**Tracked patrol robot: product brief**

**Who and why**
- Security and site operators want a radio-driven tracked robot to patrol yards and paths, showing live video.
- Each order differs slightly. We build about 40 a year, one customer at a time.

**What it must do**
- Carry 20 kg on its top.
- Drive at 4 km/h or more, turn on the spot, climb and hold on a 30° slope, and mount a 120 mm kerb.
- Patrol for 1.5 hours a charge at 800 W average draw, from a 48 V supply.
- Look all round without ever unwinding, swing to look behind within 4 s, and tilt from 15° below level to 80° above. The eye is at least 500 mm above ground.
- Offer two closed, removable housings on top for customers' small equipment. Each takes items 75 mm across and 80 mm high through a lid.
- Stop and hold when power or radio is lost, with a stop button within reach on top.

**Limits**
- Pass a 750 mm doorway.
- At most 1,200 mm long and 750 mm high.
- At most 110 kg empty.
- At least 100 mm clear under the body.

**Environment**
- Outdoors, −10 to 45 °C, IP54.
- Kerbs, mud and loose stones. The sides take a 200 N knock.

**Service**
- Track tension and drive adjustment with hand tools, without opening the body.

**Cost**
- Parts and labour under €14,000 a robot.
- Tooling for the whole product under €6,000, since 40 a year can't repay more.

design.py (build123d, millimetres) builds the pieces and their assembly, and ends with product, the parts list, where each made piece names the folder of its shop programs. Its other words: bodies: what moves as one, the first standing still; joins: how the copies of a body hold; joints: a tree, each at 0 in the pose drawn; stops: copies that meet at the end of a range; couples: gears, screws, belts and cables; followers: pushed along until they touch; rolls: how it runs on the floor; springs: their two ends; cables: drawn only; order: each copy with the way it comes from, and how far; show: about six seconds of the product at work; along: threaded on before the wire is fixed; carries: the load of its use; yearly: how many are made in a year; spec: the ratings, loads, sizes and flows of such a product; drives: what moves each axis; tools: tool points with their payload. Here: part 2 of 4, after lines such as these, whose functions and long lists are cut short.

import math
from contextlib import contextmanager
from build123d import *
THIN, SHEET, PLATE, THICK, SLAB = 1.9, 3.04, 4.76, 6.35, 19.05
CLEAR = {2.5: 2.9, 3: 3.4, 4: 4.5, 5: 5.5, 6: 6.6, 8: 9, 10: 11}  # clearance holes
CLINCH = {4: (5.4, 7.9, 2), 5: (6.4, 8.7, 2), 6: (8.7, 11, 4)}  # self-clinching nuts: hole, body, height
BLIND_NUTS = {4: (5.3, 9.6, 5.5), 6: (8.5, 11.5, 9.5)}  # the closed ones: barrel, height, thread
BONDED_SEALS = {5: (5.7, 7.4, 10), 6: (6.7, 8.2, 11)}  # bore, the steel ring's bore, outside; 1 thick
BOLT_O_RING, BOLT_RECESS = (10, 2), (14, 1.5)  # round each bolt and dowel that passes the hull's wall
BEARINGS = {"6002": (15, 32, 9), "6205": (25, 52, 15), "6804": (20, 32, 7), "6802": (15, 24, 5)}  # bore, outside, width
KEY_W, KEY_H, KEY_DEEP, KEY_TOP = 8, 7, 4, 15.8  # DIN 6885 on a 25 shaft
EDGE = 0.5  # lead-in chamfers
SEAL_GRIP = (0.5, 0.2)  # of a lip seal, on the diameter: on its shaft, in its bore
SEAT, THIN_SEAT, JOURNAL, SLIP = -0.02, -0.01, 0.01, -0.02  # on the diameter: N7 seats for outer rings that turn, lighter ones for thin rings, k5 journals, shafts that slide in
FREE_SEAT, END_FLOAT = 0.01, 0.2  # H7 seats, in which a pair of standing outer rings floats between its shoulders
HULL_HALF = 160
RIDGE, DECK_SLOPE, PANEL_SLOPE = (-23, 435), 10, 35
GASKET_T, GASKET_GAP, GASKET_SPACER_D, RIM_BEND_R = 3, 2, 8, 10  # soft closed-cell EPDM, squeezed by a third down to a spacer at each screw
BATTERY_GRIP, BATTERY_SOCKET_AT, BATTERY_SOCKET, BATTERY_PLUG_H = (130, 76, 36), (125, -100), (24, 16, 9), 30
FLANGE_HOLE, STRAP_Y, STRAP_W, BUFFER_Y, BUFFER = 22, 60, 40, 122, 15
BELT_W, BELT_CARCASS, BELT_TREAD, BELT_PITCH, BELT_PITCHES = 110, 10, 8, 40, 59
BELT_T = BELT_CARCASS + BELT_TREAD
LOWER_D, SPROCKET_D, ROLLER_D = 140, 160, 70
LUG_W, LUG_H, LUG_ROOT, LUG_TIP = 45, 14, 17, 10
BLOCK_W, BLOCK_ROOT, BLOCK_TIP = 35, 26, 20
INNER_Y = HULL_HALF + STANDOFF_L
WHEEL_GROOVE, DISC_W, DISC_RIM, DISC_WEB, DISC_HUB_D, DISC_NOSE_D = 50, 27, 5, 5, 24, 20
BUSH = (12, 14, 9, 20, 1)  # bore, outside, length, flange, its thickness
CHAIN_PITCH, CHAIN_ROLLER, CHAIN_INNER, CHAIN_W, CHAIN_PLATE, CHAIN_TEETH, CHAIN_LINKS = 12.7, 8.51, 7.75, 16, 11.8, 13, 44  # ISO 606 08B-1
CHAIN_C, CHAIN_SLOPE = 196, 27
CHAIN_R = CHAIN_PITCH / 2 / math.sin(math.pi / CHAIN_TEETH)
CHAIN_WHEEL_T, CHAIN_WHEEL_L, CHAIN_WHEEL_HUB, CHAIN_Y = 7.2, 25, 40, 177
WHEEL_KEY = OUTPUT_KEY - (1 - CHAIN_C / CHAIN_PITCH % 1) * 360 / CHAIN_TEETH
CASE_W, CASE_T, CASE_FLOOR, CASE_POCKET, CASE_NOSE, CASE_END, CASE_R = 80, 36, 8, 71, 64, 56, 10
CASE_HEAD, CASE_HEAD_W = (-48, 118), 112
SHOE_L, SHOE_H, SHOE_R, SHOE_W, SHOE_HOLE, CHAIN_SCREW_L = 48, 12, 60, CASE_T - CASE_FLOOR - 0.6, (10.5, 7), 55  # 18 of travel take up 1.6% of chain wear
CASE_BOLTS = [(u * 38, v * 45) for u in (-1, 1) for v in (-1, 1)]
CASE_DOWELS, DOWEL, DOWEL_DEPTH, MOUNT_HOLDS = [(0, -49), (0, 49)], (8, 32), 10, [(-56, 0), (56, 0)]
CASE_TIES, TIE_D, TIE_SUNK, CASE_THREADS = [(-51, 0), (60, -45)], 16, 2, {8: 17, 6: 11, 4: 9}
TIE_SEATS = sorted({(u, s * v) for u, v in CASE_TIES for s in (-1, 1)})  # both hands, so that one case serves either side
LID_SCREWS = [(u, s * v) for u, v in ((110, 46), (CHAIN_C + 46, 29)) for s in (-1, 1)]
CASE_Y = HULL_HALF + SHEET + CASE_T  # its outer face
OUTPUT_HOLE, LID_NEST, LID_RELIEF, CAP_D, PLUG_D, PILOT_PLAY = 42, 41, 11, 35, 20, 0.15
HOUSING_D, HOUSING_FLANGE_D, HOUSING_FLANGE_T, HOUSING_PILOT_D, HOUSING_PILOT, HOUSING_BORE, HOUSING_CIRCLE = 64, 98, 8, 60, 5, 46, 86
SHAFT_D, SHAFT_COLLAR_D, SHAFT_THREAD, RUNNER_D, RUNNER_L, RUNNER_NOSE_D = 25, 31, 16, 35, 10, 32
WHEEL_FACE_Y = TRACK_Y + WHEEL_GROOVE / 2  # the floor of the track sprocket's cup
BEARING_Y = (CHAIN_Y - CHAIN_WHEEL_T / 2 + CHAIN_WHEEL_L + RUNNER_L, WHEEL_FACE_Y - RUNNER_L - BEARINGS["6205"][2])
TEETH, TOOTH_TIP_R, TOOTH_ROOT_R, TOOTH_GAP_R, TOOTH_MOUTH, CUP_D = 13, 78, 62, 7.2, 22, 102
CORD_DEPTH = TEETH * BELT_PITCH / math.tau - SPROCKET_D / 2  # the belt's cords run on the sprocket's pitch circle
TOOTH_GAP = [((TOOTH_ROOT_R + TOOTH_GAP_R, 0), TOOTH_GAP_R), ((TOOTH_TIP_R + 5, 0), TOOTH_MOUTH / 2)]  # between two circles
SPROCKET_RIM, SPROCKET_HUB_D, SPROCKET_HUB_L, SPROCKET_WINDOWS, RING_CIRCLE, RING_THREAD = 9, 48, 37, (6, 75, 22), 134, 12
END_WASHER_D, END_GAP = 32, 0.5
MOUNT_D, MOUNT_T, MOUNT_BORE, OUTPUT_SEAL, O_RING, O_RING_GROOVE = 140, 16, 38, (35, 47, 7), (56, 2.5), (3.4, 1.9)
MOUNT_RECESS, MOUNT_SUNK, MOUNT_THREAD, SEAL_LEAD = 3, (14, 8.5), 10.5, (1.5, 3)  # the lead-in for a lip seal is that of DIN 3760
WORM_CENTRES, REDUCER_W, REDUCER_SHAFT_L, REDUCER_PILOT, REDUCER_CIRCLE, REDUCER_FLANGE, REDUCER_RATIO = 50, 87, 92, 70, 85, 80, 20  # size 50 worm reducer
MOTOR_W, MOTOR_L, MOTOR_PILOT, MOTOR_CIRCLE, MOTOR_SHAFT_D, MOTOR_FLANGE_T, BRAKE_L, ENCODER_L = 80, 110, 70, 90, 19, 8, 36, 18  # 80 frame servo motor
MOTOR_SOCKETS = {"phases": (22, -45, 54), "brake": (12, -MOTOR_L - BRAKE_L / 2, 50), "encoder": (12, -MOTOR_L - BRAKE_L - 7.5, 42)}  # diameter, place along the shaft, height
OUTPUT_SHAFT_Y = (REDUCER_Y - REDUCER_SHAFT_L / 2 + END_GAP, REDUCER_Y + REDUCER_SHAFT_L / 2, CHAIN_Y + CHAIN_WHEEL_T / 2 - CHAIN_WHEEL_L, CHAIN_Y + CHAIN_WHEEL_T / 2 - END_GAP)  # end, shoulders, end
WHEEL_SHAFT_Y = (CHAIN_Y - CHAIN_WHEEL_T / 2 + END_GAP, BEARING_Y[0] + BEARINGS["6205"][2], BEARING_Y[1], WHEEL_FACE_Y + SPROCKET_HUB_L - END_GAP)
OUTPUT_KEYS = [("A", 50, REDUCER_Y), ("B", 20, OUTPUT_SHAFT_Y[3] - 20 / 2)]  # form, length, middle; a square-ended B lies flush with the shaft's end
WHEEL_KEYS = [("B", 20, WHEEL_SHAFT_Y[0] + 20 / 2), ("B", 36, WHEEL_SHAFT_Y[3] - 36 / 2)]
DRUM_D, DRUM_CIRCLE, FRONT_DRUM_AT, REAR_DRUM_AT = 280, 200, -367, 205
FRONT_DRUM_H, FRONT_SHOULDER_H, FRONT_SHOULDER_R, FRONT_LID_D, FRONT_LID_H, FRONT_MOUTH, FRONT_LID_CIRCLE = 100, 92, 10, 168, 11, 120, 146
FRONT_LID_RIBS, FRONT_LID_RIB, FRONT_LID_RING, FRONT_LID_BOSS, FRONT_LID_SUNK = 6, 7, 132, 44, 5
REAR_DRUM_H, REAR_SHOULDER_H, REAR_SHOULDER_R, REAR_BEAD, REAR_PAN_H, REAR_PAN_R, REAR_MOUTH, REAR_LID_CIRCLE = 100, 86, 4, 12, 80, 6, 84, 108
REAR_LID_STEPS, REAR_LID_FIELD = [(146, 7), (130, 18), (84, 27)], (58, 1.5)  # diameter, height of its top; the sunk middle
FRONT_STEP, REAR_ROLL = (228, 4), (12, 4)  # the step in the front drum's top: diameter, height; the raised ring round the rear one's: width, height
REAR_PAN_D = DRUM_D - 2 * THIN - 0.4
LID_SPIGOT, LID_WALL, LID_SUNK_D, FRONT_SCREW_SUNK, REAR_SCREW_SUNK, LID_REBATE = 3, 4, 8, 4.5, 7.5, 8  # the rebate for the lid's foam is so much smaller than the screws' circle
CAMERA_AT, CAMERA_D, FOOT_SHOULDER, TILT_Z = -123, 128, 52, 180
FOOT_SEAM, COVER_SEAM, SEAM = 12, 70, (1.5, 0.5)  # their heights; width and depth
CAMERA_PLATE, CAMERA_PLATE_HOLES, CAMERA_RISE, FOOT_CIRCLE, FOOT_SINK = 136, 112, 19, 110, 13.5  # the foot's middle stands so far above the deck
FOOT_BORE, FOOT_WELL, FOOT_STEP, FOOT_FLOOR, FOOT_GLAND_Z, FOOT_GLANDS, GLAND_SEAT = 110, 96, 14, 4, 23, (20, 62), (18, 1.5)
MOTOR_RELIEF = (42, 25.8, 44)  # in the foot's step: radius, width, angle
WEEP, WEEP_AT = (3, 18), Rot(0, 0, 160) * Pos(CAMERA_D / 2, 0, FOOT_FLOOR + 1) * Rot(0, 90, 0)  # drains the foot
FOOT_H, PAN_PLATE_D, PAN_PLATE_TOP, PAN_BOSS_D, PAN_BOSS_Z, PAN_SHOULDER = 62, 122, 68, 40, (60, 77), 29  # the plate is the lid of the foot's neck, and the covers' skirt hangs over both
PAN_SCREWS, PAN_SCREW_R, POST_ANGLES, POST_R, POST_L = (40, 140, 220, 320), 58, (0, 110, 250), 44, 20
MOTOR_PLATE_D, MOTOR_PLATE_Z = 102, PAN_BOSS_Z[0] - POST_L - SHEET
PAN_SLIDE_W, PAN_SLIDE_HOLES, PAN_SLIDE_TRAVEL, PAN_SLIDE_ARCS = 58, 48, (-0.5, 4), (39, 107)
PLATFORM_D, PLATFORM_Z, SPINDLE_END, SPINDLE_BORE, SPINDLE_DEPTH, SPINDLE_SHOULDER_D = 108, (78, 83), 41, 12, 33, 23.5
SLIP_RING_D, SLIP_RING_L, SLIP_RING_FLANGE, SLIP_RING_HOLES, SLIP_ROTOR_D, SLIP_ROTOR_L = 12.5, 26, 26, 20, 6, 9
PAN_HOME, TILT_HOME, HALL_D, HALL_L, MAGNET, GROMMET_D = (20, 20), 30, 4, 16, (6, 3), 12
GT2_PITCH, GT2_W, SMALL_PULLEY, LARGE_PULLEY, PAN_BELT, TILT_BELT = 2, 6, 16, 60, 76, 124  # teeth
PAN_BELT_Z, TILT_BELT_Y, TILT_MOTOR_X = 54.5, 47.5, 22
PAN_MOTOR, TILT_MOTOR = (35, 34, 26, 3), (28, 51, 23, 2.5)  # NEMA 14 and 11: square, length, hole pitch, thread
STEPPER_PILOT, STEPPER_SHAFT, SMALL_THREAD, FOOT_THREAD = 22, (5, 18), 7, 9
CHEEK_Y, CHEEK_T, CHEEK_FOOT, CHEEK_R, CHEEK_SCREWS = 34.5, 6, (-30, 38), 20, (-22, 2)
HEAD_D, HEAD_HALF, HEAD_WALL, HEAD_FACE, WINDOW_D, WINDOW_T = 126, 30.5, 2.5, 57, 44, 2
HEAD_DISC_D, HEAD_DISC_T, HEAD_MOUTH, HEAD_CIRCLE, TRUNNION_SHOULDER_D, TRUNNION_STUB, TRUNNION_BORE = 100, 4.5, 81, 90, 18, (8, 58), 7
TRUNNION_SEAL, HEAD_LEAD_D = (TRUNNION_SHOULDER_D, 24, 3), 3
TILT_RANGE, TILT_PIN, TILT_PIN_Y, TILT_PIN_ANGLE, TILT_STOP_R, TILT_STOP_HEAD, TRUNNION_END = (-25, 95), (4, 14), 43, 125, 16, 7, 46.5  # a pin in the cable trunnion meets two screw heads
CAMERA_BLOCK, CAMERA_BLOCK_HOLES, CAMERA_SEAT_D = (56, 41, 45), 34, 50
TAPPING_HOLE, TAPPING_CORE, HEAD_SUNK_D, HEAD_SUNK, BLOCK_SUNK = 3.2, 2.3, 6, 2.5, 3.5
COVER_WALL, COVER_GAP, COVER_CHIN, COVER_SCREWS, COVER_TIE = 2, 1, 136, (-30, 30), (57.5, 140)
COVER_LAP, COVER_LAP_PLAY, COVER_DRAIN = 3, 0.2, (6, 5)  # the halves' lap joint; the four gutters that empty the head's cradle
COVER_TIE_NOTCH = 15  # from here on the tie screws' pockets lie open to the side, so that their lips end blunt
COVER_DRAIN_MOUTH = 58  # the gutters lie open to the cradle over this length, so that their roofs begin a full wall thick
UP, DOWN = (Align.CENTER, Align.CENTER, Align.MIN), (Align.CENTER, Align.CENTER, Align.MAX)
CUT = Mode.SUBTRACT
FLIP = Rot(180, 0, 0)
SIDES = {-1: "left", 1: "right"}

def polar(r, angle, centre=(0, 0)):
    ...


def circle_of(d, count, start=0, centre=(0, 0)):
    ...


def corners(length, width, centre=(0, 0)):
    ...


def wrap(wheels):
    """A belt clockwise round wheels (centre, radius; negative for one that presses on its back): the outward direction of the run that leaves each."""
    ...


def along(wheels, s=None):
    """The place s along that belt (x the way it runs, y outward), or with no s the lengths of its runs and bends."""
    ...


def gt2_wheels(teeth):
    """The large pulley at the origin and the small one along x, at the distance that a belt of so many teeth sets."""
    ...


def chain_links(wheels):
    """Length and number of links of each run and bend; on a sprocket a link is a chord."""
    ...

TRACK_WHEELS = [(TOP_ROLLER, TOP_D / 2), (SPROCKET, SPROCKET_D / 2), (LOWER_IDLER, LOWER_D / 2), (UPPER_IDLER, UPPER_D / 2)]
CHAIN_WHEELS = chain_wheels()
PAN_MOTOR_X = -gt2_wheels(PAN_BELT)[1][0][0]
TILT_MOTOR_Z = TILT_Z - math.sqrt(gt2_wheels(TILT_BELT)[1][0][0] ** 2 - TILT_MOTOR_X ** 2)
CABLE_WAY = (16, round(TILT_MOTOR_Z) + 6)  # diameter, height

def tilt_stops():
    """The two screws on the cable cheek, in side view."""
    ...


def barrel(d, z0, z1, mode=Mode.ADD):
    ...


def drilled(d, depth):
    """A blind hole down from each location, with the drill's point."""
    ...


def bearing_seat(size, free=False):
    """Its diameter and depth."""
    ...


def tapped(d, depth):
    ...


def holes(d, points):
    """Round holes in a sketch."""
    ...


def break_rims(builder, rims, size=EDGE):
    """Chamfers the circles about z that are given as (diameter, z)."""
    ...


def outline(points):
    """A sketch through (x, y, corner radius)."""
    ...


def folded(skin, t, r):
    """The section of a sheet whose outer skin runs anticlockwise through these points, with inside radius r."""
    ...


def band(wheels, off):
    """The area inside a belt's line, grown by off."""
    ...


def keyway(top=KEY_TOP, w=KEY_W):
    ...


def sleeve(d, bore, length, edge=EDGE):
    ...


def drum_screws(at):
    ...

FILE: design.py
# ---- Track drive

def case_outline():
    (front, rear), narrow, wide = CASE_HEAD, CASE_W / 2, CASE_HEAD_W / 2
    top = [(-CASE_NOSE, narrow, 7), (front, narrow, 7), (front, wide, 7), (rear, wide, 7), (rear, narrow, 7), (CHAIN_C + CASE_END, narrow, CASE_R)]
    return outline([(u, -v, r) for u, v, r in top] + top[::-1])


def shoe_ports():
    """In both long walls of the case: the lower one takes the shoe's screw, the upper one a plug, through which the chain is felt and greased."""
    return [Pos(CHAIN_C / 2, 0, CHAIN_Y - HULL_HALF - SHEET) * Rot(90 * s, 0, 0) * Pos(0, 0, CASE_HEAD_W / 2) for s in SIDES]


def housing_screws(centre=(0, 0)):
    return circle_of(HOUSING_CIRCLE, 4, 45, centre)


def make_chain_case():
    """Open toward the hull at z = 0."""
    with BuildPart() as case:
        extrude(case_outline(), amount=CASE_T)
        with BuildSketch():
            with Locations((CHAIN_C / 2, 0)):
                SlotCenterToCenter(CHAIN_C, CASE_POCKET)
        extrude(amount=CASE_T - CASE_FLOOR, mode=CUT)
        for d, points in ((CAP_D, [(0, 0)]), (HOUSING_PILOT_D, [(CHAIN_C, 0)]), (CLEAR[8], CASE_BOLTS)):
            with Locations(*points):
                barrel(d, 0, CASE_T, CUT)
        with Locations(*[Pos(*p, CASE_T) for p in TIE_SEATS]):
            barrel(TIE_D, 0, -TIE_SUNK, CUT)
            tapped(8, CASE_THREADS[8])
        with Locations(*[Pos(*p, CASE_T) for p in housing_screws((CHAIN_C, 0))]):
            tapped(6, CASE_THREADS[6])
        with Locations(*[Pos(*p) * FLIP for p in LID_SCREWS]):
            tapped(4, CASE_THREADS[4])
        with Locations(*[Pos(*p) * FLIP for p in CASE_DOWELS]):
            barrel(DOWEL[0] + 0.03, 0, -DOWEL_DEPTH, CUT)
            drilled(DOWEL[0] - 0.2, DOWEL_DEPTH + 1)
        with Locations(*shoe_ports()):
            barrel(10, 0, -CASE_HEAD_W / 2, CUT)
    return case.part


def make_chain_shoe():
    """Its back lies on y = 0. Lid and floor of the case guide it, and the screw's tip stands in its hole."""
    with BuildPart() as shoe:
        with BuildSketch() as shape:
            with Locations((0, SHOE_H - SHOE_R)):
                Circle(SHOE_R)
            Rectangle(SHOE_L, 2 * SHOE_H, align=(Align.CENTER, Align.MIN), mode=Mode.INTERSECT)
            fillet(shape.vertices().group_by(Axis.Y)[-1], 3)
        extrude(amount=SHOE_W / 2, both=True)
        with Locations(Rot(-90, 0, 0)):
            barrel(SHOE_HOLE[0], 0, SHOE_HOLE[1], CUT)
    return shoe.part


def make_chain_lid():
    with BuildPart() as lid:
        with BuildSketch():
            add(case_outline())
            holes(CLEAR[8], CASE_BOLTS)
            holes(CLEAR[4], LID_SCREWS)
            holes(DOWEL[0] + 0.2, CASE_DOWELS)
            holes(LID_RELIEF, MOUNT_HOLDS)
            holes(LID_NEST, [(0, 0)])  # the driving sprocket's hub rests in it until the shaft enters
            holes(PLUG_D, [(CHAIN_C, 0)])
        extrude(amount=SHEET)
    return lid.part


def make_case_tie():
    return sleeve(TIE_D - 0.1, CLEAR[8], INNER_Y - CASE_Y + TIE_SUNK)


def make_bearing_housing():
    """Its flange lies on z = 0, the wheel is at +z."""
    seat, deep = bearing_seat("6205", True)
    end = WHEEL_FACE_Y - 1 - CASE_Y
    with BuildPart() as housing:
        with BuildSketch():
            Circle(HOUSING_FLANGE_D / 2)
            Rectangle(HOUSING_FLANGE_D, CASE_W, mode=Mode.INTERSECT)
            holes(CLEAR[6], housing_screws())
        extrude(amount=HOUSING_FLANGE_T)
        barrel(HOUSING_PILOT_D - PILOT_PLAY, -HOUSING_PILOT, 0)
        barrel(HOUSING_D, 0, end)
        barrel(HOUSING_BORE, -HOUSING_PILOT, end, CUT)
        barrel(seat, -HOUSING_PILOT, BEARING_Y[0] + deep - CASE_Y, CUT)
        barrel(seat, BEARING_Y[1] - END_FLOAT / 2 - CASE_Y, end, CUT)
        break_rims(housing, [(HOUSING_PILOT_D - PILOT_PLAY, -HOUSING_PILOT), (seat, -HOUSING_PILOT), (seat, end), (HOUSING_D, end)])
    return housing.part


def key_seat(form, length, middle):
    """The keyway's outline along y; that of a square-ended key runs out at the shaft's end."""
    with BuildSketch(mode=Mode.PRIVATE) as seat:
        with Locations((0, middle)):
            SlotOverall(length + KEY_W * (form == "B"), KEY_W, rotation=90)
    return seat.sketch


def keyed_shaft(steps, middle_d, keys, journal=0, lead=(EDGE, EDGE)):
    """z is measured from the hull's middle plane; lead: depth and length of the cone at the collar's inner end."""
    with BuildPart() as shaft:
        barrel(SHAFT_D + SLIP, steps[0], steps[3])
        barrel(SHAFT_D + JOURNAL, steps[1] - journal, steps[2] + journal)
        barrel(middle_d, steps[1] + lead[1], steps[2])
        with Locations((0, 0, steps[1])):
            Cone(middle_d / 2 - lead[0], middle_d / 2, lead[1], align=UP)
        break_rims(shaft, [(SHAFT_D + SLIP, steps[0]), (SHAFT_D + SLIP, steps[3])], 1)
        break_rims(shaft, [(middle_d, steps[2])])
        with Locations(Pos(0, 0, steps[3]), Pos(0, 0, steps[0]) * FLIP):
            tapped(8, SHAFT_THREAD)
        for key in keys:
            extrude(Plane.YZ.offset(SHAFT_D / 2 - KEY_DEEP) * key_seat(*key), amount=KEY_DEEP, mode=CUT)
    return shaft.part


def make_wheel_shaft():
    return keyed_shaft(WHEEL_SHAFT_Y, SHAFT_COLLAR_D, WHEEL_KEYS, BEARINGS["6205"][2] - EDGE)


def make_output_shaft():
    """Its collar is wider than the keys stand out, so that they pass the seal without touching the lip."""
    return keyed_shaft(OUTPUT_SHAFT_Y, OUTPUT_SEAL[0], OUTPUT_KEYS, lead=SEAL_LEAD)


def make_seal_runner():
    """One end bears on a bearing's inner ring, the other leads the seal's lip on."""
    with BuildPart() as runner:
        barrel(RUNNER_D, 0, RUNNER_L)
        barrel(SHAFT_D, 0, RUNNER_L, CUT)
        break_rims(runner, [(RUNNER_D, 0), (RUNNER_D, RUNNER_L)], (RUNNER_D - RUNNER_NOSE_D) / 2)
    return runner.part


def make_end_washer():
    return sleeve(END_WASHER_D, CLEAR[8], SHEET, 0)


def ring_screws():
    return circle_of(RING_CIRCLE, TEETH, 180 / TEETH)


def tooth_gap():
    """It has no floor: the lugs push mud and stones through it, into the cup."""
    inner, (((outer, _), r), _) = CUP_D / 2 - 3, TOOTH_GAP
    with BuildSketch(mode=Mode.PRIVATE) as gap:
        add(band(TOOTH_GAP, 0))
        with Locations(((inner + outer) / 2, 0)):
            SlotCenterToCenter(outer - inner, 2 * r)
    return gap.sketch


def make_track_sprocket():
    """A cage whose floor lies on z = 0, with its teeth toward the hull and a gap over the keyway; the ring ties their ends."""
    with BuildPart() as sprocket:
        with BuildSketch():
            Circle(TOOTH_TIP_R)
            with PolarLocations(0, TEETH):
                add(tooth_gap(), mode=CUT)
            Circle(CUP_D / 2, mode=CUT)
        extrude(amount=-WHEEL_GROOVE)
        barrel(SPROCKET_D, 0, SPROCKET_RIM)
        barrel(SPROCKET_HUB_D, 0, SPROCKET_HUB_L)
        barrel(SHAFT_D, 0, SPROCKET_HUB_L, CUT)
        break_rims(sprocket, [(SPROCKET_D, SPROCKET_RIM), (SPROCKET_HUB_D, SPROCKET_HUB_L), (SHAFT_D, 0)])
        keyway()
        with Locations(*circle_of(SPROCKET_WINDOWS[1], SPROCKET_WINDOWS[0])):
            barrel(SPROCKET_WINDOWS[2], 0, SPROCKET_RIM, CUT)  # mud leaves the cup here and through the ring
        with Locations(*[Pos(*p, -WHEEL_GROOVE) * FLIP for p in ring_screws()]):
            tapped(5, RING_THREAD)
    return sprocket.part


def make_sprocket_ring():
    with BuildPart() as ring:
        with BuildSketch():
            Circle(SPROCKET_D / 2)
            Circle(CUP_D / 2, mode=CUT)
            holes(CLEAR[5], ring_screws())
        extrude(amount=THICK)
    return ring.part


def mount_screws():
    """Both hands of the reducer's pattern, so that one mount serves either side."""
    return circle_of(REDUCER_CIRCLE, 4, 45 + CHAIN_SLOPE) + circle_of(REDUCER_CIRCLE, 4, 45 - CHAIN_SLOPE)


def make_reducer_mount():
    """The reducer lies on z = 0, the hull's side on top."""
    _, seal, width = OUTPUT_SEAL
    with BuildPart() as mount:
        barrel(MOUNT_D, 0, MOUNT_T)
        barrel(MOUNT_BORE, 0, MOUNT_T, CUT)
        barrel(REDUCER_PILOT + 0.03, 0, MOUNT_RECESS, CUT)
        barrel(seal, MOUNT_T - width - 1.5, MOUNT_T, CUT)
        break_rims(mount, [(MOUNT_D, 0), (MOUNT_D, MOUNT_T), (REDUCER_PILOT + 0.03, 0), (seal, MOUNT_T)])
        with BuildSketch(Plane.XY.offset(MOUNT_T)):
            Circle((sum(O_RING) + O_RING_GROOVE[0]) / 2)
            Circle((sum(O_RING) - O_RING_GROOVE[0]) / 2, mode=CUT)
        extrude(amount=-O_RING_GROOVE[1], mode=CUT)
        with Locations(*mount_screws()):
            barrel(CLEAR[8], 0, MOUNT_T, CUT)
            barrel(MOUNT_SUNK[0], MOUNT_T - MOUNT_SUNK[1], MOUNT_T, CUT)
        for d, points in ((8, CASE_BOLTS), (DOWEL[0] - 0.03, CASE_DOWELS)):
            with Locations(*points):
                barrel(d, 0, MOUNT_T, CUT)
        with Locations(*[Pos(*p, MOUNT_T) for p in MOUNT_HOLDS]):
            tapped(5, MOUNT_THREAD)
        with Locations(*CASE_BOLTS, *CASE_DOWELS, *MOUNT_HOLDS):
            barrel(BOLT_RECESS[0], MOUNT_T - BOLT_RECESS[1], MOUNT_T, CUT)
    return mount.part


# ---- Drums: spun pieces lie as on the mandrel, the clamped face's inside on z = 0

def spun(skin, radii, mouth, *patterns):
    """skin: the outside as (radius, z), from the clamped face to the rim."""
    with BuildPart() as shell:
        with BuildSketch(Plane.XZ):
            add(folded([(mouth / 2, -THIN), *skin], THIN, radii))
        revolve(axis=Axis.Z)
        for d, points in patterns:
            with Locations(*points):
                barrel(d, -THIN, 0, CUT)
    return shell.part


def lid_screws(circle):
    return circle_of(circle, 3)


def make_front_drum_shell():
    r, high, drop = FRONT_STEP[0] / 2, FRONT_STEP[1], FRONT_DRUM_H - FRONT_SHOULDER_H - THIN
    skin = [(FRONT_LID_D / 2 + 2, -THIN), (r, drop - high - 2), (r + 2 * high, drop - 2), (DRUM_D / 2, drop), (DRUM_D / 2, FRONT_DRUM_H - THIN)]
    return spun(skin, [20, 8, 8, FRONT_SHOULDER_R], FRONT_MOUTH, (CLINCH[4][0], lid_screws(FRONT_LID_CIRCLE)))


def make_front_drum_floor():
    with BuildPart() as floor:
        with BuildSketch():
            Circle(DRUM_D / 2 - THIN - 0.2)
            holes(CLINCH[6][0], drum_screws(0))
        extrude(amount=THIN)
    return floor.part


def make_rear_drum_pan():
    return spun([(REAR_PAN_D / 2, -THIN), (REAR_PAN_D / 2, REAR_PAN_H - THIN)], [REAR_PAN_R], 0, (CLINCH[6][0], drum_screws(0)))


def make_rear_drum_cover():
    r, (wide, high), drop = DRUM_D / 2, REAR_ROLL, REAR_DRUM_H - REAR_SHOULDER_H - THIN
    skin = [(REAR_LID_STEPS[0][0] / 2 + 3, -THIN), (r - wide - 2 * high, drop + high / 2), (r - wide, drop - high / 2), (r, drop - high / 2), (r, drop + REAR_BEAD)]
    return spun(skin, [20, *[REAR_SHOULDER_R] * 3], REAR_MOUTH, (CLINCH[4][0], lid_screws(REAR_LID_CIRCLE)))


def lid_gasket(mouth, circle):
    """It lies in the lid's rebate, inside the screws."""
    return sleeve(circle - LID_REBATE - 1, mouth + 1, GASKET_T, 0)


def make_front_lid_gasket():
    return lid_gasket(FRONT_MOUTH, FRONT_LID_CIRCLE)


def make_rear_lid_gasket():
    return lid_gasket(REAR_MOUTH, REAR_LID_CIRCLE)


def make_front_drum_lid():
    with BuildPart() as lid:
        barrel(FRONT_LID_D, 0, FRONT_LID_H)
        barrel(FRONT_LID_CIRCLE - LID_REBATE, 0, GASKET_GAP, CUT)
        barrel(FRONT_MOUTH - 1, -LID_SPIGOT, GASKET_GAP)
        barrel(FRONT_MOUTH - 1 - 2 * LID_WALL, -LID_SPIGOT, FRONT_LID_H - FRONT_LID_SUNK - LID_WALL, CUT)
        break_rims(lid, [(FRONT_LID_D, FRONT_LID_H)], 2)
        with BuildSketch(Plane.XY.offset(FRONT_LID_H)) as fields:
            Circle(FRONT_LID_RING / 2)
            Circle(FRONT_LID_BOSS / 2, mode=CUT)
            with PolarLocations(FRONT_LID_RING / 2, FRONT_LID_RIBS):
                Rectangle(FRONT_LID_RING, FRONT_LID_RIB, mode=CUT)
            fillet(fields.vertices(), 5)
        extrude(amount=-FRONT_LID_SUNK, mode=CUT)
        with Locations(*lid_screws(FRONT_LID_CIRCLE)):
            barrel(CLEAR[4], 0, FRONT_LID_H, CUT)
            barrel(LID_SUNK_D, FRONT_LID_H - FRONT_SCREW_SUNK, FRONT_LID_H, CUT)
    return lid.part


def make_rear_drum_lid():
    top = REAR_LID_STEPS[1][1]
    with BuildPart() as lid:
        for d, high in REAR_LID_STEPS:
            barrel(d, 0, high)
        barrel(REAR_LID_CIRCLE - LID_REBATE, 0, GASKET_GAP, CUT)
        barrel(REAR_MOUTH - 1, -LID_SPIGOT, GASKET_GAP)
        barrel(REAR_MOUTH - 1 - 2 * LID_WALL, -LID_SPIGOT, REAR_LID_STEPS[2][1] - LID_WALL, CUT)
        break_rims(lid, REAR_LID_STEPS, 2)
        with Locations((0, 0, REAR_LID_STEPS[2][1])):
            barrel(REAR_LID_FIELD[0], 0, -REAR_LID_FIELD[1], CUT)
        with Locations(*lid_screws(REAR_LID_CIRCLE)):
            barrel(CLEAR[4], 0, top, CUT)
            barrel(LID_SUNK_D, top - REAR_SCREW_SUNK, top, CUT)
    return lid.part


# ---- Camera: its pieces lie in the camera's frame, or about the tilt axis with z outward

def foot_screws():
    return circle_of(FOOT_CIRCLE, 4, 45)


def motor_relief():
    r, width, angle = MOTOR_RELIEF
    with BuildSketch(mode=Mode.PRIVATE) as shape:
        SlotArc(CenterArc((0, 0), r, 180 - angle / 2, angle), width)
    return shape.sketch


def make_camera_plate():
    """It lies flat on the deck, and the wedge on it carries the foot level at z = 0."""
    base = Plane(Pos(0, 0, -CAMERA_RISE) * Rot(0, -DECK_SLOPE, 0))
    with BuildPart() as plate:
        barrel(CAMERA_D, -2 * CAMERA_RISE, 0)
        split(bisect_by=base, keep=Keep.TOP)
        with BuildSketch(base):
            RectangleRounded(CAMERA_PLATE, CAMERA_PLATE, 12)
            holes(CLEAR[6], corners(CAMERA_PLATE_HOLES, CAMERA_PLATE_HOLES))
        extrude(amount=THICK)
        with Locations(*[Pos(*p, -THICK) * FLIP for p in foot_screws()]):
            CounterSinkHole(CLEAR[6] / 2, FOOT_SINK / 2, counter_sink_angle=90)
            barrel(FOOT_SINK + 0.5, 0, 2 * CAMERA_RISE, CUT)
    return plate.part


def foot_gland(angle):
    return Rot(0, 0, angle) * Pos(CAMERA_D / 2 - GLAND_SEAT[1], 0, FOOT_GLAND_Z) * Rot(0, 90, 0)


def seam(z):
    """Round the camera's column."""
    with BuildSketch(Plane.XY.offset(z), mode=Mode.PRIVATE) as ring:
        Circle(CAMERA_D / 2 + 1)
        Circle(CAMERA_D / 2 - SEAM[1], mode=CUT)
    extrude(ring.sketch, amount=SEAM[0] / 2, both=True, mode=CUT)


def make_camera_foot():
    with BuildPart() as foot:
        barrel(CAMERA_D, 0, FOOT_SHOULDER)
        barrel(PAN_PLATE_D, FOOT_SHOULDER, FOOT_H)
        barrel(FOOT_WELL, FOOT_FLOOR, FOOT_H, CUT)
        barrel(FOOT_BORE, FOOT_STEP, FOOT_H, CUT)
        extrude(Pos(0, 0, FOOT_FLOOR) * motor_relief(), amount=FOOT_STEP - FOOT_FLOOR, dir=(0, 0, 1), mode=CUT)
        break_rims(foot, [(CAMERA_D, 0), (FOOT_BORE, FOOT_H)])
        break_rims(foot, [(CAMERA_D, FOOT_SHOULDER)], 1.5)
        seam(FOOT_SEAM)
        with Locations(*[Pos(*p) * FLIP for p in foot_screws()]):
            tapped(6, FOOT_THREAD)
        with Locations(*[Pos(*polar(PAN_SCREW_R, a), FOOT_H) for a in PAN_SCREWS]):
            tapped(3, SMALL_THREAD)
        with Locations(*[foot_gland(a) for a in FOOT_GLANDS]):
            barrel(GLAND_SEAT[0], 0, 5, CUT)
            barrel(12, 0, -12, CUT)
        with Locations(WEEP_AT):
            drilled(*WEEP)
    return foot.part


def make_pan_plate():
    seat, width = bearing_seat("6804")
    low, high = PAN_BOSS_Z
    with BuildPart() as plate:
        barrel(PAN_PLATE_D, FOOT_H, PAN_PLATE_TOP)
        barrel(FOOT_BORE - 0.1, low, FOOT_H)
        barrel(PAN_BOSS_D, low, high)
        barrel(PAN_SHOULDER, low, high, CUT)
        barrel(seat, low, low + width, CUT)
        barrel(seat, high - width, high, CUT)
        break_rims(plate, [(seat, low), (seat, high), (FOOT_BORE - 0.1, low)])
        for d, points in ((CLEAR[3], [polar(PAN_SCREW_R, a) for a in PAN_SCREWS]), (3, [polar(POST_R, a) for a in POST_ANGLES]), (HALL_D + 0.1, [PAN_HOME])):
            with Locations(*points):
                barrel(d, low, high, CUT)
    return plate.part


def pan_slide_screws(x=PAN_MOTOR_X):
    return circle_of(PAN_SLIDE_HOLES, 2, 90, (x, 0))


def make_pan_motor_plate():
    """The motor hangs through its notch; the belt is tightened in the two slots, from below."""
    tight, slack = PAN_SLIDE_TRAVEL
    with BuildPart() as plate:
        with BuildSketch():
            Circle(MOTOR_PLATE_D / 2)
            with Locations((PAN_MOTOR_X + slack - PAN_MOTOR[0] / 2, 0)):
                RectangleRounded(2 * PAN_MOTOR[0] + 0.6, PAN_MOTOR[0] + 0.6, 3, mode=CUT)
            with Locations(*pan_slide_screws(PAN_MOTOR_X + (tight + slack) / 2)):
                SlotCenterToCenter(slack - tight, CLEAR[3], mode=CUT)
            holes(CLEAR[3], [polar(POST_R, a) for a in POST_ANGLES])
            holes(SLIP_ROTOR_D + 2, [(0, 0)])
            holes(2.5, circle_of(SLIP_RING_HOLES, 2, 90))
            holes(GROMMET_D, [PAN_HOME])
        extrude(amount=SHEET)
    return plate.part


def make_pan_motor_slide():
    square, _, pitch, thread = PAN_MOTOR
    with BuildPart() as slide:
        with BuildSketch():
            with Locations((PAN_MOTOR_X, 0)):
                RectangleRounded(square + 1, PAN_SLIDE_W, 3)
                Circle(STEPPER_PILOT / 2 + 0.2, mode=CUT)
            Circle(PAN_SLIDE_ARCS[1] / 2, mode=Mode.INTERSECT)
            Circle(PAN_SLIDE_ARCS[0] / 2, mode=CUT)
            holes(CLEAR[thread], corners(pitch, pitch, (PAN_MOTOR_X, 0)))
            holes(3, pan_slide_screws())
        extrude(amount=SHEET)
    return slide.part


def cover_screw(angle):
    return Rot(0, 0, angle) * Pos(PLATFORM_D / 2, 0, sum(PLATFORM_Z) / 2) * Rot(0, 90, 0)


def make_pan_spindle():
    d, (low, high) = BEARINGS["6804"][0] + SLIP, PLATFORM_Z
    with BuildPart() as spindle:
        barrel(d, SPINDLE_END, low)
        barrel(SPINDLE_SHOULDER_D, PAN_BOSS_Z[1], low)
        barrel(PLATFORM_D, low, high)
        break_rims(spindle, [(d, SPINDLE_END)])
        barrel(SLIP_ROTOR_D + 0.2, SPINDLE_END, high, CUT)
        with Locations((0, 0, high)):
            drilled(SPINDLE_BORE, SPINDLE_DEPTH)
        with Locations(*[(x, s * (CHEEK_Y + CHEEK_T / 2)) for x in CHEEK_SCREWS for s in SIDES]):
            barrel(CLEAR[3], low, high, CUT)
        with Locations(PAN_HOME):
            barrel(MAGNET[0] + 0.1, low, low + MAGNET[1], CUT)
        with Locations(*[cover_screw(a + half) for a in COVER_SCREWS for half in (0, 180)]):
            tapped(3, SMALL_THREAD)
    return spindle.part


def cheek(drive):
    """Drawn in side view; its inner face is z = 0 on the drive side and z = CHEEK_T on the other."""
    seat, width = bearing_seat("6802")
    (front, rear), low, shoulder = CHEEK_FOOT, PLATFORM_Z[1], TILT_MOTOR_Z + 18
    with BuildPart() as plate:
        with BuildSketch():
            add(outline([(front, low, 0), (rear, low, 0), (rear, shoulder, 6), (CHEEK_R, shoulder + 25, 10), (CHEEK_R, TILT_Z + CHEEK_R, CHEEK_R - 1), (-CHEEK_R, TILT_Z + CHEEK_R, CHEEK_R - 1),
                         (-CHEEK_R, shoulder + 25, 10), (front, shoulder, 6)]))
            holes(seat - 3, [(0, TILT_Z)])
            if drive:
                holes(STEPPER_PILOT + 0.6, [(TILT_MOTOR_X, TILT_MOTOR_Z)])
                holes(CLEAR[3], corners(TILT_MOTOR[2], TILT_MOTOR[2], (TILT_MOTOR_X, TILT_MOTOR_Z)))  # their play tightens the belt
            else:
                holes(HALL_D + 0.1, [(0, TILT_Z - TILT_HOME)])
                holes(CABLE_WAY[0], [(0, CABLE_WAY[1])])
                holes(4, tilt_stops())
        extrude(amount=CHEEK_T)
        with Locations((0, TILT_Z, 0 if drive else CHEEK_T - width)):
            barrel(seat, 0, width, CUT)
        with Locations(*[Pos(x, low, CHEEK_T / 2) * Rot(90, 0, 0) for x in CHEEK_SCREWS]):
            tapped(3, SMALL_THREAD)
    return plate.part


def make_drive_cheek():
    return cheek(True)


def make_cable_cheek():
    return cheek(False)


def head_screws():
    return circle_of(HEAD_CIRCLE, 3)


def trunnion(end):
    d = BEARINGS["6802"][0]
    with BuildPart() as disc:
        barrel(HEAD_DISC_D, HEAD_HALF - HEAD_DISC_T, HEAD_HALF)
        barrel(TRUNNION_SHOULDER_D, HEAD_HALF, CHEEK_Y)
        barrel(d + SLIP, CHEEK_Y, end)
        break_rims(disc, [(d + SLIP, end), (TRUNNION_SHOULDER_D, CHEEK_Y)])
        with Locations(*head_screws()):
            barrel(TAPPING_HOLE, 0, HEAD_HALF, CUT)
            barrel(HEAD_SUNK_D, HEAD_HALF - HEAD_SUNK, HEAD_HALF, CUT)
    return disc.part


def tilt_pin(r):
    """On the cable trunnion, so far out along the stop pin."""
    return Rot(0, 0, -TILT_PIN_ANGLE) * Pos(r, 0, TILT_PIN_Y) * Rot(0, 90, 0)


def make_drive_trunnion():
    with BuildPart() as disc:
        add(trunnion(CHEEK_Y + CHEEK_T))
        barrel(TRUNNION_STUB[0] + SLIP, CHEEK_Y, TRUNNION_STUB[1])
        break_rims(disc, [(TRUNNION_STUB[0] + SLIP, TRUNNION_STUB[1])])
        barrel(CAMERA_SEAT_D, CAMERA_BLOCK[1] / 2, HEAD_HALF - HEAD_DISC_T)
        with Locations(*circle_of(CAMERA_BLOCK_HOLES, 2)):
            barrel(CLEAR[3], 0, HEAD_HALF, CUT)
            barrel(HEAD_SUNK_D, HEAD_HALF - BLOCK_SUNK, HEAD_HALF, CUT)
    return disc.part


def make_cable_trunnion():
    with BuildPart() as disc:
        add(trunnion(TRUNNION_END))
        barrel(TRUNNION_BORE, 0, TRUNNION_END, CUT)
        with Locations(tilt_pin(0)):
            barrel(TILT_PIN[0] - 0.03, 0, TILT_PIN[1], CUT)
        with Locations((0, TILT_HOME)):
            barrel(MAGNET[0] + 0.1, HEAD_HALF - MAGNET[1], HEAD_HALF, CUT)
    return disc.part


def make_head_shell():
    """A slice of a ball about the tilt axis z, its window toward -x."""
    land = HEAD_HALF - HEAD_DISC_T
    with BuildPart() as shell:
        with BuildSketch(Plane.XZ):
            Circle(HEAD_D / 2)
            Rectangle(HEAD_D, 2 * HEAD_HALF, align=(Align.MIN, Align.CENTER), mode=Mode.INTERSECT)
        revolve(axis=Axis.Z)
        with Locations((-HEAD_FACE - 10, 0, 0)):
            Box(20, HEAD_D, HEAD_D, mode=CUT)
        with BuildPart(mode=CUT):
            with BuildSketch(Plane.XZ):
                Circle(HEAD_D / 2 - HEAD_WALL)
                Rectangle(HEAD_D, 2 * (land - 9), align=(Align.MIN, Align.CENTER), mode=Mode.INTERSECT)
            revolve(axis=Axis.Z)
            with Locations((-HEAD_FACE + WINDOW_T + HEAD_WALL - 10, 0, 0)):
                Box(20, HEAD_D, HEAD_D, mode=CUT)
        barrel(HEAD_MOUTH, -HEAD_HALF, HEAD_HALF, CUT)
        for s in SIDES:
            barrel(HEAD_DISC_D + 0.4, s * land, s * HEAD_HALF, CUT)
            with Locations(*head_screws()):
                barrel(TAPPING_CORE, s * (land - 10), s * land, CUT)
        with Locations(Rot(0, -90, 0)):
            barrel(WINDOW_D + 0.6, HEAD_FACE - WINDOW_T, HEAD_FACE, CUT)
            barrel(WINDOW_D - 10, HEAD_MOUTH / 2, HEAD_FACE, CUT)
    return shell.part


def yoke_body(inset):
    """The column with its round top, less the cradle in which the head turns and its gutters; inset by a wall, it is the room inside."""
    r, cradle = CAMERA_D / 2 - inset, HEAD_D / 2 + COVER_GAP + 0.5 + inset
    with BuildPart(mode=Mode.PRIVATE) as body:
        with BuildSketch(Plane.XZ):
            with BuildLine():
                Polyline((0, TILT_Z + r), (0, FOOT_SHOULDER + COVER_GAP), (r, FOOT_SHOULDER + COVER_GAP), (r, TILT_Z))
                RadiusArc((r, TILT_Z), (0, TILT_Z + r), -r)
            make_face()
        revolve(axis=Axis.Z)
        with BuildSketch(Plane.XZ):
            with Locations((0, TILT_Z)):
                Circle(cradle)
            with Locations((0, COVER_CHIN - inset)):
                Rectangle(2 * CAMERA_D, CAMERA_D, align=(Align.CENTER, Align.MIN))
        extrude(amount=HEAD_HALF + COVER_GAP + inset, both=True, mode=CUT)
        with Locations(*[(0, s * (HEAD_HALF + COVER_GAP - COVER_DRAIN[0] / 2), TILT_Z - cradle - 0.5) for s in SIDES]):
            Box(2 * CAMERA_D, COVER_DRAIN[0] + 2 * inset, COVER_DRAIN[1] + 2 * inset, align=UP, mode=CUT)
            Box(COVER_DRAIN_MOUTH, COVER_DRAIN[0] + 2 * inset, cradle, align=UP, mode=CUT)
    return body.part

def lap_waste(side):
    """All along the split, the front half keeps the inner layer of the wall as a tongue, and the rear half the outer one."""
    layer = (COVER_WALL - side * COVER_LAP_PLAY) / 2
    with BuildPart(mode=Mode.PRIVATE) as waste:
        Box(COVER_LAP + COVER_LAP_PLAY, 2 * CAMERA_D, 2 * TILT_Z, align=(Align.MIN, Align.CENTER, Align.MIN))
        add(yoke_body(layer), mode=Mode.INTERSECT if side > 0 else CUT)
        if side > 0:
            add(yoke_body(COVER_WALL + COVER_LAP_PLAY), mode=CUT)
        else:
            with Locations((COVER_LAP, 0, TILT_Z)):
                Box(2 * COVER_LAP, 2 * CHEEK_Y, TRUNNION_SEAL[1])
    return waste.part


def yoke_cover(side):
    """The front (-1) or rear (1) half; two screws hold it to the platform, two more tie the halves together."""
    ties = [Pos(0, s * COVER_TIE[0], COVER_TIE[1]) * Rot(0, 90 * side, 0) for s in SIDES]
    screws = [cover_screw(a + 90 * (1 - side)) for a in COVER_SCREWS]
    with BuildPart() as cover:
        add(yoke_body(0))
        with BuildPart(mode=CUT):
            add(yoke_body(COVER_WALL))
            with Locations(*screws):
                barrel(9, 0.2, 12, CUT)
            with Locations(*ties):
                barrel(10, 0, 40, CUT)
        split(bisect_by=Plane.YZ.offset(COVER_LAP * (side < 0)), keep=Keep.TOP if side > 0 else Keep.BOTTOM)
        add(lap_waste(side), mode=CUT)
        seam(COVER_SEAM)
        with Locations(Pos(0, 0, TILT_Z) * Rot(90, 0, 0)):
            Cylinder(TRUNNION_SEAL[1] / 2, 2 * (CHEEK_Y + 1), mode=CUT)
        with Locations(*screws):
            barrel(CLEAR[3], 0, 12, CUT)
            barrel(6.2, 4.2, 12, CUT)
        with Locations(*ties):
            barrel(TAPPING_HOLE if side > 0 else TAPPING_CORE, 0, 10, CUT)
            if side > 0:
                barrel(6.2, 3, 45, CUT)
        if side > 0:
            with Locations(*[(COVER_TIE_NOTCH, s * (COVER_TIE[0] + 5), COVER_TIE[1]) for s in SIDES]):
                Box(30, 10, 6.2, align=(Align.MIN, Align.CENTER, Align.CENTER), mode=CUT)
            with Locations((0, 0, COVER_SEAM)):  # across the lap the seam goes through the lip, and the tongue is its floor
                Box(2 * (COVER_LAP + COVER_LAP_PLAY), 2 * CAMERA_D, SEAM[0], mode=CUT)
    return cover.part


def make_front_cover():
    return yoke_cover(-1)


def make_rear_cover():
    return yoke_cover(1)


# ---- Bought: fasteners and machine elements

def hexagon(flats, z0, z1, mode=Mode.ADD):
    with BuildSketch(Plane.XY.offset(z0), mode=Mode.PRIVATE) as section:
        RegularPolygon(flats / 2, 6, major_radius=False)
    extrude(section.sketch, amount=z1 - z0, mode=mode)


def make_screw(kind, d, length):
    """The face that bears on the work is z = 0."""
    with BuildPart() as screw:
        barrel(d, -length, 0)
        break_rims(screw, [(d, -length)], min(0.12 * d, 0.6))
        if kind == "Cap":  # ISO 4762
            head, key = {2.5: (4.5, 2), 3: (5.5, 2.5), 4: (7, 3), 5: (8.5, 4), 6: (10, 5), 8: (13, 6)}[d]
            barrel(head, 0, d)
            break_rims(screw, [(head, d)], 0.1 * d)
            hexagon(key, 0.45 * d, d, CUT)
        elif kind == "Button":  # ISO 7380
            head, key = {3: (5.7, 2), 4: (7.6, 2.5), 5: (9.5, 3), 6: (10.5, 4), 8: (14, 5), 10: (17.5, 6)}[d]
            with BuildSketch(Plane.XZ):
                with BuildLine():
                    Polyline((0.66 * key, 0.55 * d), (0, 0.55 * d), (0, 0), (head / 2, 0), (head / 2, 0.08 * d))
                    RadiusArc((head / 2, 0.08 * d), (0.66 * key, 0.55 * d), -0.55 * head)
                make_face()
            revolve(axis=Axis.Z)
            hexagon(key, 0.22 * d, d, CUT)
        elif kind == "Countersunk":  # ISO 10642
            Cone(d / 2, 1.12 * d, 0.62 * d, align=DOWN)
            hexagon(round(0.65 * d), -0.44 * d, 0, CUT)
        elif kind == "Tension":  # ISO 4017
            hexagon(1.6 * d, 0, 0.64 * d)
        elif kind == "Set":  # ISO 4026
            hexagon(d / 2, -0.4 * length, 0, CUT)
        else:  # pan head, for plastics
            barrel(5.5, 0, 2.4)
            break_rims(screw, [(5.5, 2.4)], 0.9)
            with Locations(Pos(0, 0, 2.4), Pos(0, 0, 2.4) * Rot(0, 0, 90)):
                Box(2.8, 0.7, 1.3, align=DOWN, mode=CUT)
    return screw.part


def make_nut(d, flats, high):
    with BuildPart() as nut:
        hexagon(flats, 0, high)
        barrel(d, 0, high, CUT)
    return nut.part


def make_clinch_nut(d):
    hole, body, high = CLINCH[d]
    with BuildPart() as nut:
        barrel(body, 0, high)
        barrel(hole, -0.9, 0)
        barrel(d, -0.9, high, CUT)
    return nut.part


def make_blind_clinch_nut(d):
    (hole, body, _), (cap, high, deep) = CLINCH[d], BLIND_NUTS[d]
    with BuildPart() as nut:
        barrel(body, 0, 2)
        barrel(hole, -0.9, 0)
        barrel(cap, 0, high)
        barrel(d, -0.9, deep - 0.9, CUT)
    return nut.part


def make_cable_saddle():
    """It sticks on z = 0; the leads run along x."""
    with BuildPart() as saddle:
        Box(20, 20, 2, align=UP)
        with BuildSketch(Plane.YZ):
            with Locations((0, 13)):
                RectangleRounded(15, 25, 3)
                RectangleRounded(12, 22, 1.5, mode=CUT)
        extrude(amount=2.5, both=True)
    return saddle.part


def make_rod(d, length):
    with BuildPart() as rod:
        barrel(d, 0, length)
        break_rims(rod, [(d, length)], 0.1 * d)
    return rod.part


def make_dowel(d, length):
    with BuildPart() as dowel:
        add(make_rod(d, length))
        break_rims(dowel, [(d, 0)], 0.1 * d)
    return dowel.part


def make_hex_standoff(d, flats, length, stud):
    with BuildPart() as standoff:
        hexagon(flats, 0, length)
        barrel(d, -stud or 2 * d, 0, Mode.ADD if stud else CUT)
        barrel(d, length - 2 * d, length, CUT)
    return standoff.part


def make_bearing_ring(size, outer):
    bore, outside, width = BEARINGS[size]
    land = bore + 0.32 * (outside - bore)
    with BuildPart() as ring:
        barrel(outside if outer else land, 0, width)
        barrel(land + 0.2 if outer else bore, 0, width, CUT)
        with BuildSketch(Plane.XY.offset(width / 2)):  # the balls in their raceway
            Circle(land / 2 + 0.5)
            Circle(land / 2 - (0.5 if outer else 0.6), mode=CUT)
        extrude(amount=width / 6 - 0.04 * outer, both=True, mode=Mode.ADD if outer else CUT)
        if outer:
            for z in (0, width - 0.4):
                barrel(outside - 0.3 * (outside - bore), z, z + 0.4, CUT)
        break_rims(ring, [(outside if outer else bore, z) for z in (0, width)], 0.3)
    return ring.part


def make_bush():
    bore, outside, length, flange, t = BUSH
    with BuildPart() as bush:
        barrel(outside, t - length, 0)
        barrel(flange, 0, t)
        barrel(bore + 0.04, -length, t, CUT)
        break_rims(bush, [(outside, t - length)])
    return bush.part


def make_lip_seal(d, outside, width):
    """Its closed face lies on z = 0. As sold, its lip is smaller than the shaft and its rubber rim larger than the bore."""
    k, d, outside = width / 7, d - SEAL_GRIP[0], outside + SEAL_GRIP[1]
    with BuildPart() as seal:
        with BuildSketch(Plane.XZ):
            Polygon((d / 2 + 1.5 * k, 0), (outside / 2, 0), (outside / 2, width), (outside / 2 - 2 * k, width), (outside / 2 - 2 * k, 2 * k), (d / 2 + 2.5 * k, 2 * k), (d / 2 + 2.5 * k, 6.6 * k),
                    (d / 2 + 1.5 * k, 6.6 * k), (d / 2, 5 * k), (d / 2 + 1.5 * k, 2 * k), align=None)
        revolve(axis=Axis.Z)
    return seal.part


def make_o_ring(bore, cord):
    with BuildPart() as ring:
        Torus((bore + cord) / 2, cord / 2)
    return ring.part


def make_bonded_seal_ring(d):
    _, bore, outside = BONDED_SEALS[d]
    return sleeve(outside, bore, 1, 0)


def make_bonded_seal_lip(d):
    r, ring = BONDED_SEALS[d][0] / 2, BONDED_SEALS[d][1] / 2
    with BuildPart() as lip:
        with BuildSketch(Plane.XZ):
            Polygon((r, 0.3), (r + 0.2, -0.15), (r + 0.4, -0.15), (ring, 0), (ring, 1), (r + 0.4, 1.15), (r + 0.2, 1.15), (r, 0.7), align=None)
        revolve(axis=Axis.Z)
    return lip.part


def make_grommet():
    with BuildPart() as grommet:
        barrel(GROMMET_D, -SHEET, 0)
        barrel(GROMMET_D + 4, 0, 2)
        barrel(GROMMET_D + 1.2, -SHEET - 2, -SHEET)
        Cylinder(GROMMET_D / 2 - 2, 20, mode=CUT)
    return grommet.part


def make_cable_bush():
    with BuildPart() as bush:
        barrel(TRUNNION_BORE, -10, 0)
        barrel(TRUNNION_BORE + 3, 0, 1)
        Cylinder(HEAD_LEAD_D / 2, 40, mode=CUT)
    return bush.part


def make_sealing_cap():
    with BuildPart() as cap:
        barrel(CAP_D, 0, 7)
        barrel(CAP_D - 4, 0, 5, CUT)
    return cap.part


def make_inspection_plug():
    with BuildPart() as plug:
        barrel(PLUG_D, -SHEET, 0)
        barrel(PLUG_D + 5, 0, 2)
        barrel(PLUG_D + 1.2, -SHEET - 2, -SHEET)
        barrel(PLUG_D - 5, -SHEET - 1, 2, CUT)
    return plug.part


def make_key(form, length):
    with BuildPart() as key:
        with BuildSketch():
            (SlotOverall if form == "A" else Rectangle)(length, KEY_W)
        extrude(amount=KEY_H)
    return key.part


def make_buffer():
    with BuildPart() as buffer:
        barrel(BUFFER, 0, BUFFER)
        barrel(4, -10, BUFFER + 10)
    return buffer.part


# ---- Bought: belts, chain and their wheels

def make_track_belt():
    """Corded rubber with staggered tread blocks outside and drive lugs inside, in side view and run in: a new one needs the tension slide 9 further back."""
    cords = [(centre, r + CORD_DEPTH) for centre, r in TRACK_WHEELS]
    pitch = sum(along(cords)) / BELT_PITCHES
    first = along(cords)[0] + cords[1][1] * math.radians(wrap(cords)[0] - WHEEL_KEY + 2 * 360 / TEETH)  # a lug lies in the sprocket's gap here
    places = lambda shift: [along(cords, first + (k + shift) * pitch) * Pos(0, -CORD_DEPTH) for k in range(BELT_PITCHES)]
    block = [(-BLOCK_ROOT / 2, BELT_CARCASS - 2), (BLOCK_ROOT / 2, BELT_CARCASS - 2), (BLOCK_TIP / 2, BELT_T + 1), (-BLOCK_TIP / 2, BELT_T + 1)]
    with BuildPart() as belt:
        with BuildSketch():
            add(band(TRACK_WHEELS, BELT_CARCASS))
            add(band(TRACK_WHEELS, 0), mode=CUT)
        extrude(amount=BELT_W / 2, both=True)
        with BuildSketch():
            with Locations(*places(0)):
                Polygon((-LUG_TIP / 2, -LUG_H), (LUG_TIP / 2, -LUG_H), (LUG_ROOT / 2, 2), (-LUG_ROOT / 2, 2), align=None)
        extrude(amount=LUG_W / 2, both=True)
        for z, width, shift in ((0, BELT_W - 2 * BLOCK_W - 4, 0.5), ((BELT_W - BLOCK_W) / 2 - 1, BLOCK_W, 0), (1 - (BELT_W - BLOCK_W) / 2, BLOCK_W, 0)):
            with BuildSketch(Plane.XY.offset(z)):
                with Locations(*places(shift)):
                    Polygon(*block, align=None)
                add(band(TRACK_WHEELS, BELT_T), mode=Mode.INTERSECT)
            extrude(amount=width / 2, both=True)
    return belt.part


def make_chain():
    pins, s, count = [], 0, 0
    for length, links in chain_links(CHAIN_WHEELS):
        pins += [along(CHAIN_WHEELS, s + (k - count) * length / links) for k in range(CHAIN_LINKS) if count <= k < count + links]
        s, count = s + length, count + links
    with BuildPart() as chain:
        with BuildSketch():
            add(band(CHAIN_WHEELS, 0.38 * CHAIN_PLATE))
            add(band(CHAIN_WHEELS, -0.38 * CHAIN_PLATE), mode=CUT)
            with Locations(*pins):
                Circle(CHAIN_PLATE / 2)
        extrude(amount=CHAIN_W / 2, both=True)
        Box(4 * CHAIN_C, CASE_W, CHAIN_INNER, mode=CUT)
        with Locations(*pins):
            Cylinder(CHAIN_ROLLER / 2, CHAIN_INNER)
    return chain.part


def make_chain_sprocket():
    """The teeth lie about z = 0, the hub toward +z, a gap over the keyway."""
    with BuildPart() as sprocket:
        with BuildSketch():
            Circle(CHAIN_R + 2.4)
            with PolarLocations(0, CHAIN_TEETH):
                add(band([((CHAIN_R, 0), 0.51 * CHAIN_ROLLER), ((CHAIN_R + 5, 0), 0.75 * CHAIN_ROLLER)], 0), mode=CUT)
        extrude(amount=CHAIN_WHEEL_T / 2, both=True)
        barrel(CHAIN_WHEEL_HUB, 0, CHAIN_WHEEL_L - CHAIN_WHEEL_T / 2)
        Cylinder(SHAFT_D / 2, 3 * CHAIN_WHEEL_L, mode=CUT)
        break_rims(sprocket, [(SHAFT_D, CHAIN_WHEEL_L - CHAIN_WHEEL_T / 2)], 1)
        keyway()
    return sprocket.part


def make_gt2_belt(teeth):
    wheels = gt2_wheels(teeth)
    tooth = [(-0.55, -0.27), (-0.25, -0.9), (0.25, -0.9), (0.55, -0.27)]
    with BuildPart() as belt:
        with BuildSketch():
            add(band(wheels, 0.38))
            Polygon(*[tuple((along(wheels, k * GT2_PITCH + u) * Pos(0, h)).position)[:2] for k in range(teeth) for u, h in tooth][::-1], align=None, mode=CUT)
        extrude(amount=GT2_W / 2, both=True)
    return belt.part


def make_gt2_pulley(teeth, bore, hub_d, hub_l, thread):
    """The teeth lie about z = 0, the hub toward +z, a groove and the set screw along x."""
    r = teeth * GT2_PITCH / math.tau - 0.27
    with BuildPart() as pulley:
        with BuildSketch():
            Circle(r)
            with PolarLocations(r, teeth):
                Polygon((-0.75, -0.45), (0.3, -0.75), (0.3, 0.75), (-0.75, 0.45), align=None, mode=CUT)
        extrude(amount=3.5, both=True)
        for s in SIDES:
            barrel(round(2 * r + 3.9), s * 3.5, s * 4.5)
        barrel(hub_d, 4, 4.5 + hub_l)
        Cylinder(bore / 2, 40, mode=CUT)
        with Locations(Pos(0, 0, 4.5 + hub_l / 2) * Rot(0, 90, 0)):
            barrel(thread, 0, hub_d, CUT)
    return pulley.part


# ---- Bought: drives. The reducer lies about its output axis z, with the worm above and the motor toward -x

WORM = Pos(-REDUCER_FLANGE, WORM_CENTRES, 0) * Rot(0, 90, 0)  # the motor's flange, z along its shaft


def make_reducer_housing():
    with BuildPart() as housing:
        with BuildSketch():
            with Locations((0, 12)):
                RectangleRounded(120, 144, 10)
        extrude(amount=35, both=True)
        Cylinder(50, REDUCER_W)
        Cylinder(REDUCER_PILOT / 2, REDUCER_SHAFT_L)
        with Locations(WORM):
            barrel(62, 0, 25)
            Box(MOTOR_W, MOTOR_W, 12, align=UP)
            barrel(MOTOR_PILOT + 0.04, 0, 3.5, CUT)
            barrel(30.2, 0, REDUCER_FLANGE + 52, CUT)
            barrel(40.2, 14, 24, CUT)
            with Locations(*circle_of(MOTOR_CIRCLE, 4, 45)):
                barrel(6, 0, 12, CUT)
        Cylinder(38, 30, mode=CUT)
        Cylinder(20.1, REDUCER_SHAFT_L, mode=CUT)
        with Locations(*circle_of(REDUCER_CIRCLE, 4, 45)):
            for s in SIDES:
                barrel(8, s * (REDUCER_W / 2 - 11), s * REDUCER_W / 2, CUT)
    return housing.part


def make_reducer_worm():
    with BuildPart() as worm:
        barrel(30, 4, REDUCER_FLANGE + 51.8)
        barrel(40, 14.1, 23.9)  # its thrust bearing
        with Locations((0, 0, -162)):
            keyway(12.3, 6)
        barrel(MOTOR_SHAFT_D, 4, 38, CUT)
    return worm.part


def make_reducer_wheel():
    with BuildPart() as wheel:
        Cylinder(34.5, 29.6)
        Cylinder(20, REDUCER_SHAFT_L)
        Cylinder(SHAFT_D / 2, REDUCER_SHAFT_L, mode=CUT)
        keyway()
    return wheel.part


def motor_case(z0, z1):
    with BuildSketch(Plane.XY.offset(z0), mode=Mode.PRIVATE) as section:
        Rectangle(MOTOR_W, MOTOR_W)
        holes(26, circle_of(MOTOR_CIRCLE + 14, 4, 45))
    extrude(section.sketch, amount=z1 - z0)


def motor_socket(name):
    """On top of the motor, z up from the socket's mouth."""
    _, z, top = MOTOR_SOCKETS[name]
    return Pos(0, top, z) * Rot(-90, 0, 0)


def keyed_socket(place, d, high):
    with Locations(place):
        barrel(d, -high, 0)
        with Locations((d / 2, 0, 0)):
            Box(2, 2, high, align=DOWN)


def make_motor_stator():
    with BuildPart() as stator:
        Box(MOTOR_W, MOTOR_W, MOTOR_FLANGE_T, align=DOWN)
        motor_case(-MOTOR_L, -MOTOR_FLANGE_T)
        barrel(MOTOR_PILOT, 0, 3)
        keyed_socket(motor_socket("phases"), MOTOR_SOCKETS["phases"][0], 16)
        with Locations(*circle_of(MOTOR_CIRCLE, 4, 45)):
            barrel(CLEAR[6], 0, -MOTOR_FLANGE_T, CUT)
        barrel(47, 14 - MOTOR_L, -16, CUT)
        barrel(MOTOR_SHAFT_D + 0.1, -MOTOR_L, 3, CUT)
    return stator.part


def make_motor_rotor():
    with BuildPart() as rotor:
        barrel(MOTOR_SHAFT_D, -MOTOR_L - BRAKE_L - 6, 35)
        barrel(46, 14.2 - MOTOR_L, -16.2)
        with Locations((MOTOR_SHAFT_D / 2 - 0.5, 0, 20)):
            Box(6, 6, 25)
    return rotor.part


def make_motor_brake():
    with BuildPart() as brake:
        motor_case(-MOTOR_L - BRAKE_L, -MOTOR_L)
        keyed_socket(motor_socket("brake"), MOTOR_SOCKETS["brake"][0], 12)
        with Locations(Pos(0, MOTOR_W / 2, -MOTOR_L - BRAKE_L / 2) * Rot(-90, 0, 0)), Locations((MOTOR_W / 4, 0)):  # the hand release, which latches open for towing
            barrel(6, 0, 30)
            barrel(14, 30, 42)
        barrel(MOTOR_SHAFT_D + 0.4, -MOTOR_L - BRAKE_L, -MOTOR_L, CUT)
    return brake.part


def make_motor_encoder():
    back = -MOTOR_L - BRAKE_L
    with BuildPart() as encoder:
        barrel(60, back - ENCODER_L, back)
        break_rims(encoder, [(60, back - ENCODER_L)], 3)
        keyed_socket(motor_socket("encoder"), MOTOR_SOCKETS["encoder"][0], 14)
        barrel(MOTOR_SHAFT_D + 1, back - 7, back, CUT)
    return encoder.part


def make_stepper(square, length, pitch, thread):
    with BuildPart() as motor:
        Box(square, square, length, align=DOWN)
        chamfer(motor.edges().filter_by(Axis.Z), 4 if square > 30 else 2.5)
        barrel(STEPPER_PILOT, 0, 2)
        barrel(STEPPER_SHAFT[0] + 0.1, 3 - length, 2, CUT)
        barrel(0.55 * square + 0.3, 7 - length, -7, CUT)
        with Locations(*corners(pitch, pitch)):
            barrel(thread, 0, -4 if square > 30 else -2.5, CUT)
    return motor.part


def make_stepper_rotor(square, length, *_):
    with BuildPart() as rotor:
        barrel(STEPPER_SHAFT[0], 4 - length, STEPPER_SHAFT[1])
        barrel(0.55 * square, 7.1 - length, -7.1)
    return rotor.part


# ---- Bought: electrics

def make_slip_ring():
    with BuildPart() as ring:
        barrel(SLIP_RING_FLANGE, -1.5, 0)
        barrel(SLIP_RING_D, -SLIP_RING_L, 0)
        barrel(SLIP_ROTOR_D + 0.1, -10, 0, CUT)
        barrel(SLIP_ROTOR_D + 2.2, -9, -4, CUT)
        with Locations(*circle_of(SLIP_RING_HOLES, 2, 90)):
            barrel(CLEAR[2.5], -1.5, 0, CUT)
    return ring.part


def make_slip_ring_rotor():
    with BuildPart() as rotor:
        barrel(SLIP_ROTOR_D, -9.5, SLIP_ROTOR_L)
        barrel(SLIP_ROTOR_D + 2, -8.9, -4.1)
    return rotor.part


def make_camera_block():
    length, width, high = CAMERA_BLOCK
    with BuildPart() as block:
        Box(length, high, width)
        with Locations(Rot(0, -90, 0)):
            barrel(30, 0, length / 2 + 9)
            barrel(25, length / 2 + 7, length / 2 + 9, CUT)
        with Locations(*circle_of(CAMERA_BLOCK_HOLES, 2)):
            barrel(3, width / 2 - 5, width / 2, CUT)
    return block.part


def make_disc(d, t):
    with BuildPart() as disc:
        barrel(d, 0, t)
    return disc.part


def plug_nose(grip=0):
    """One corner is cut off as a key."""
    length, width, _ = BATTERY_SOCKET
    with BuildSketch(mode=Mode.PRIVATE) as nose:
        Rectangle(length - 4 + grip, width - 4 + grip)
        chamfer(nose.vertices().sort_by_distance((length, width, 0))[0], 4)
    return nose.sketch
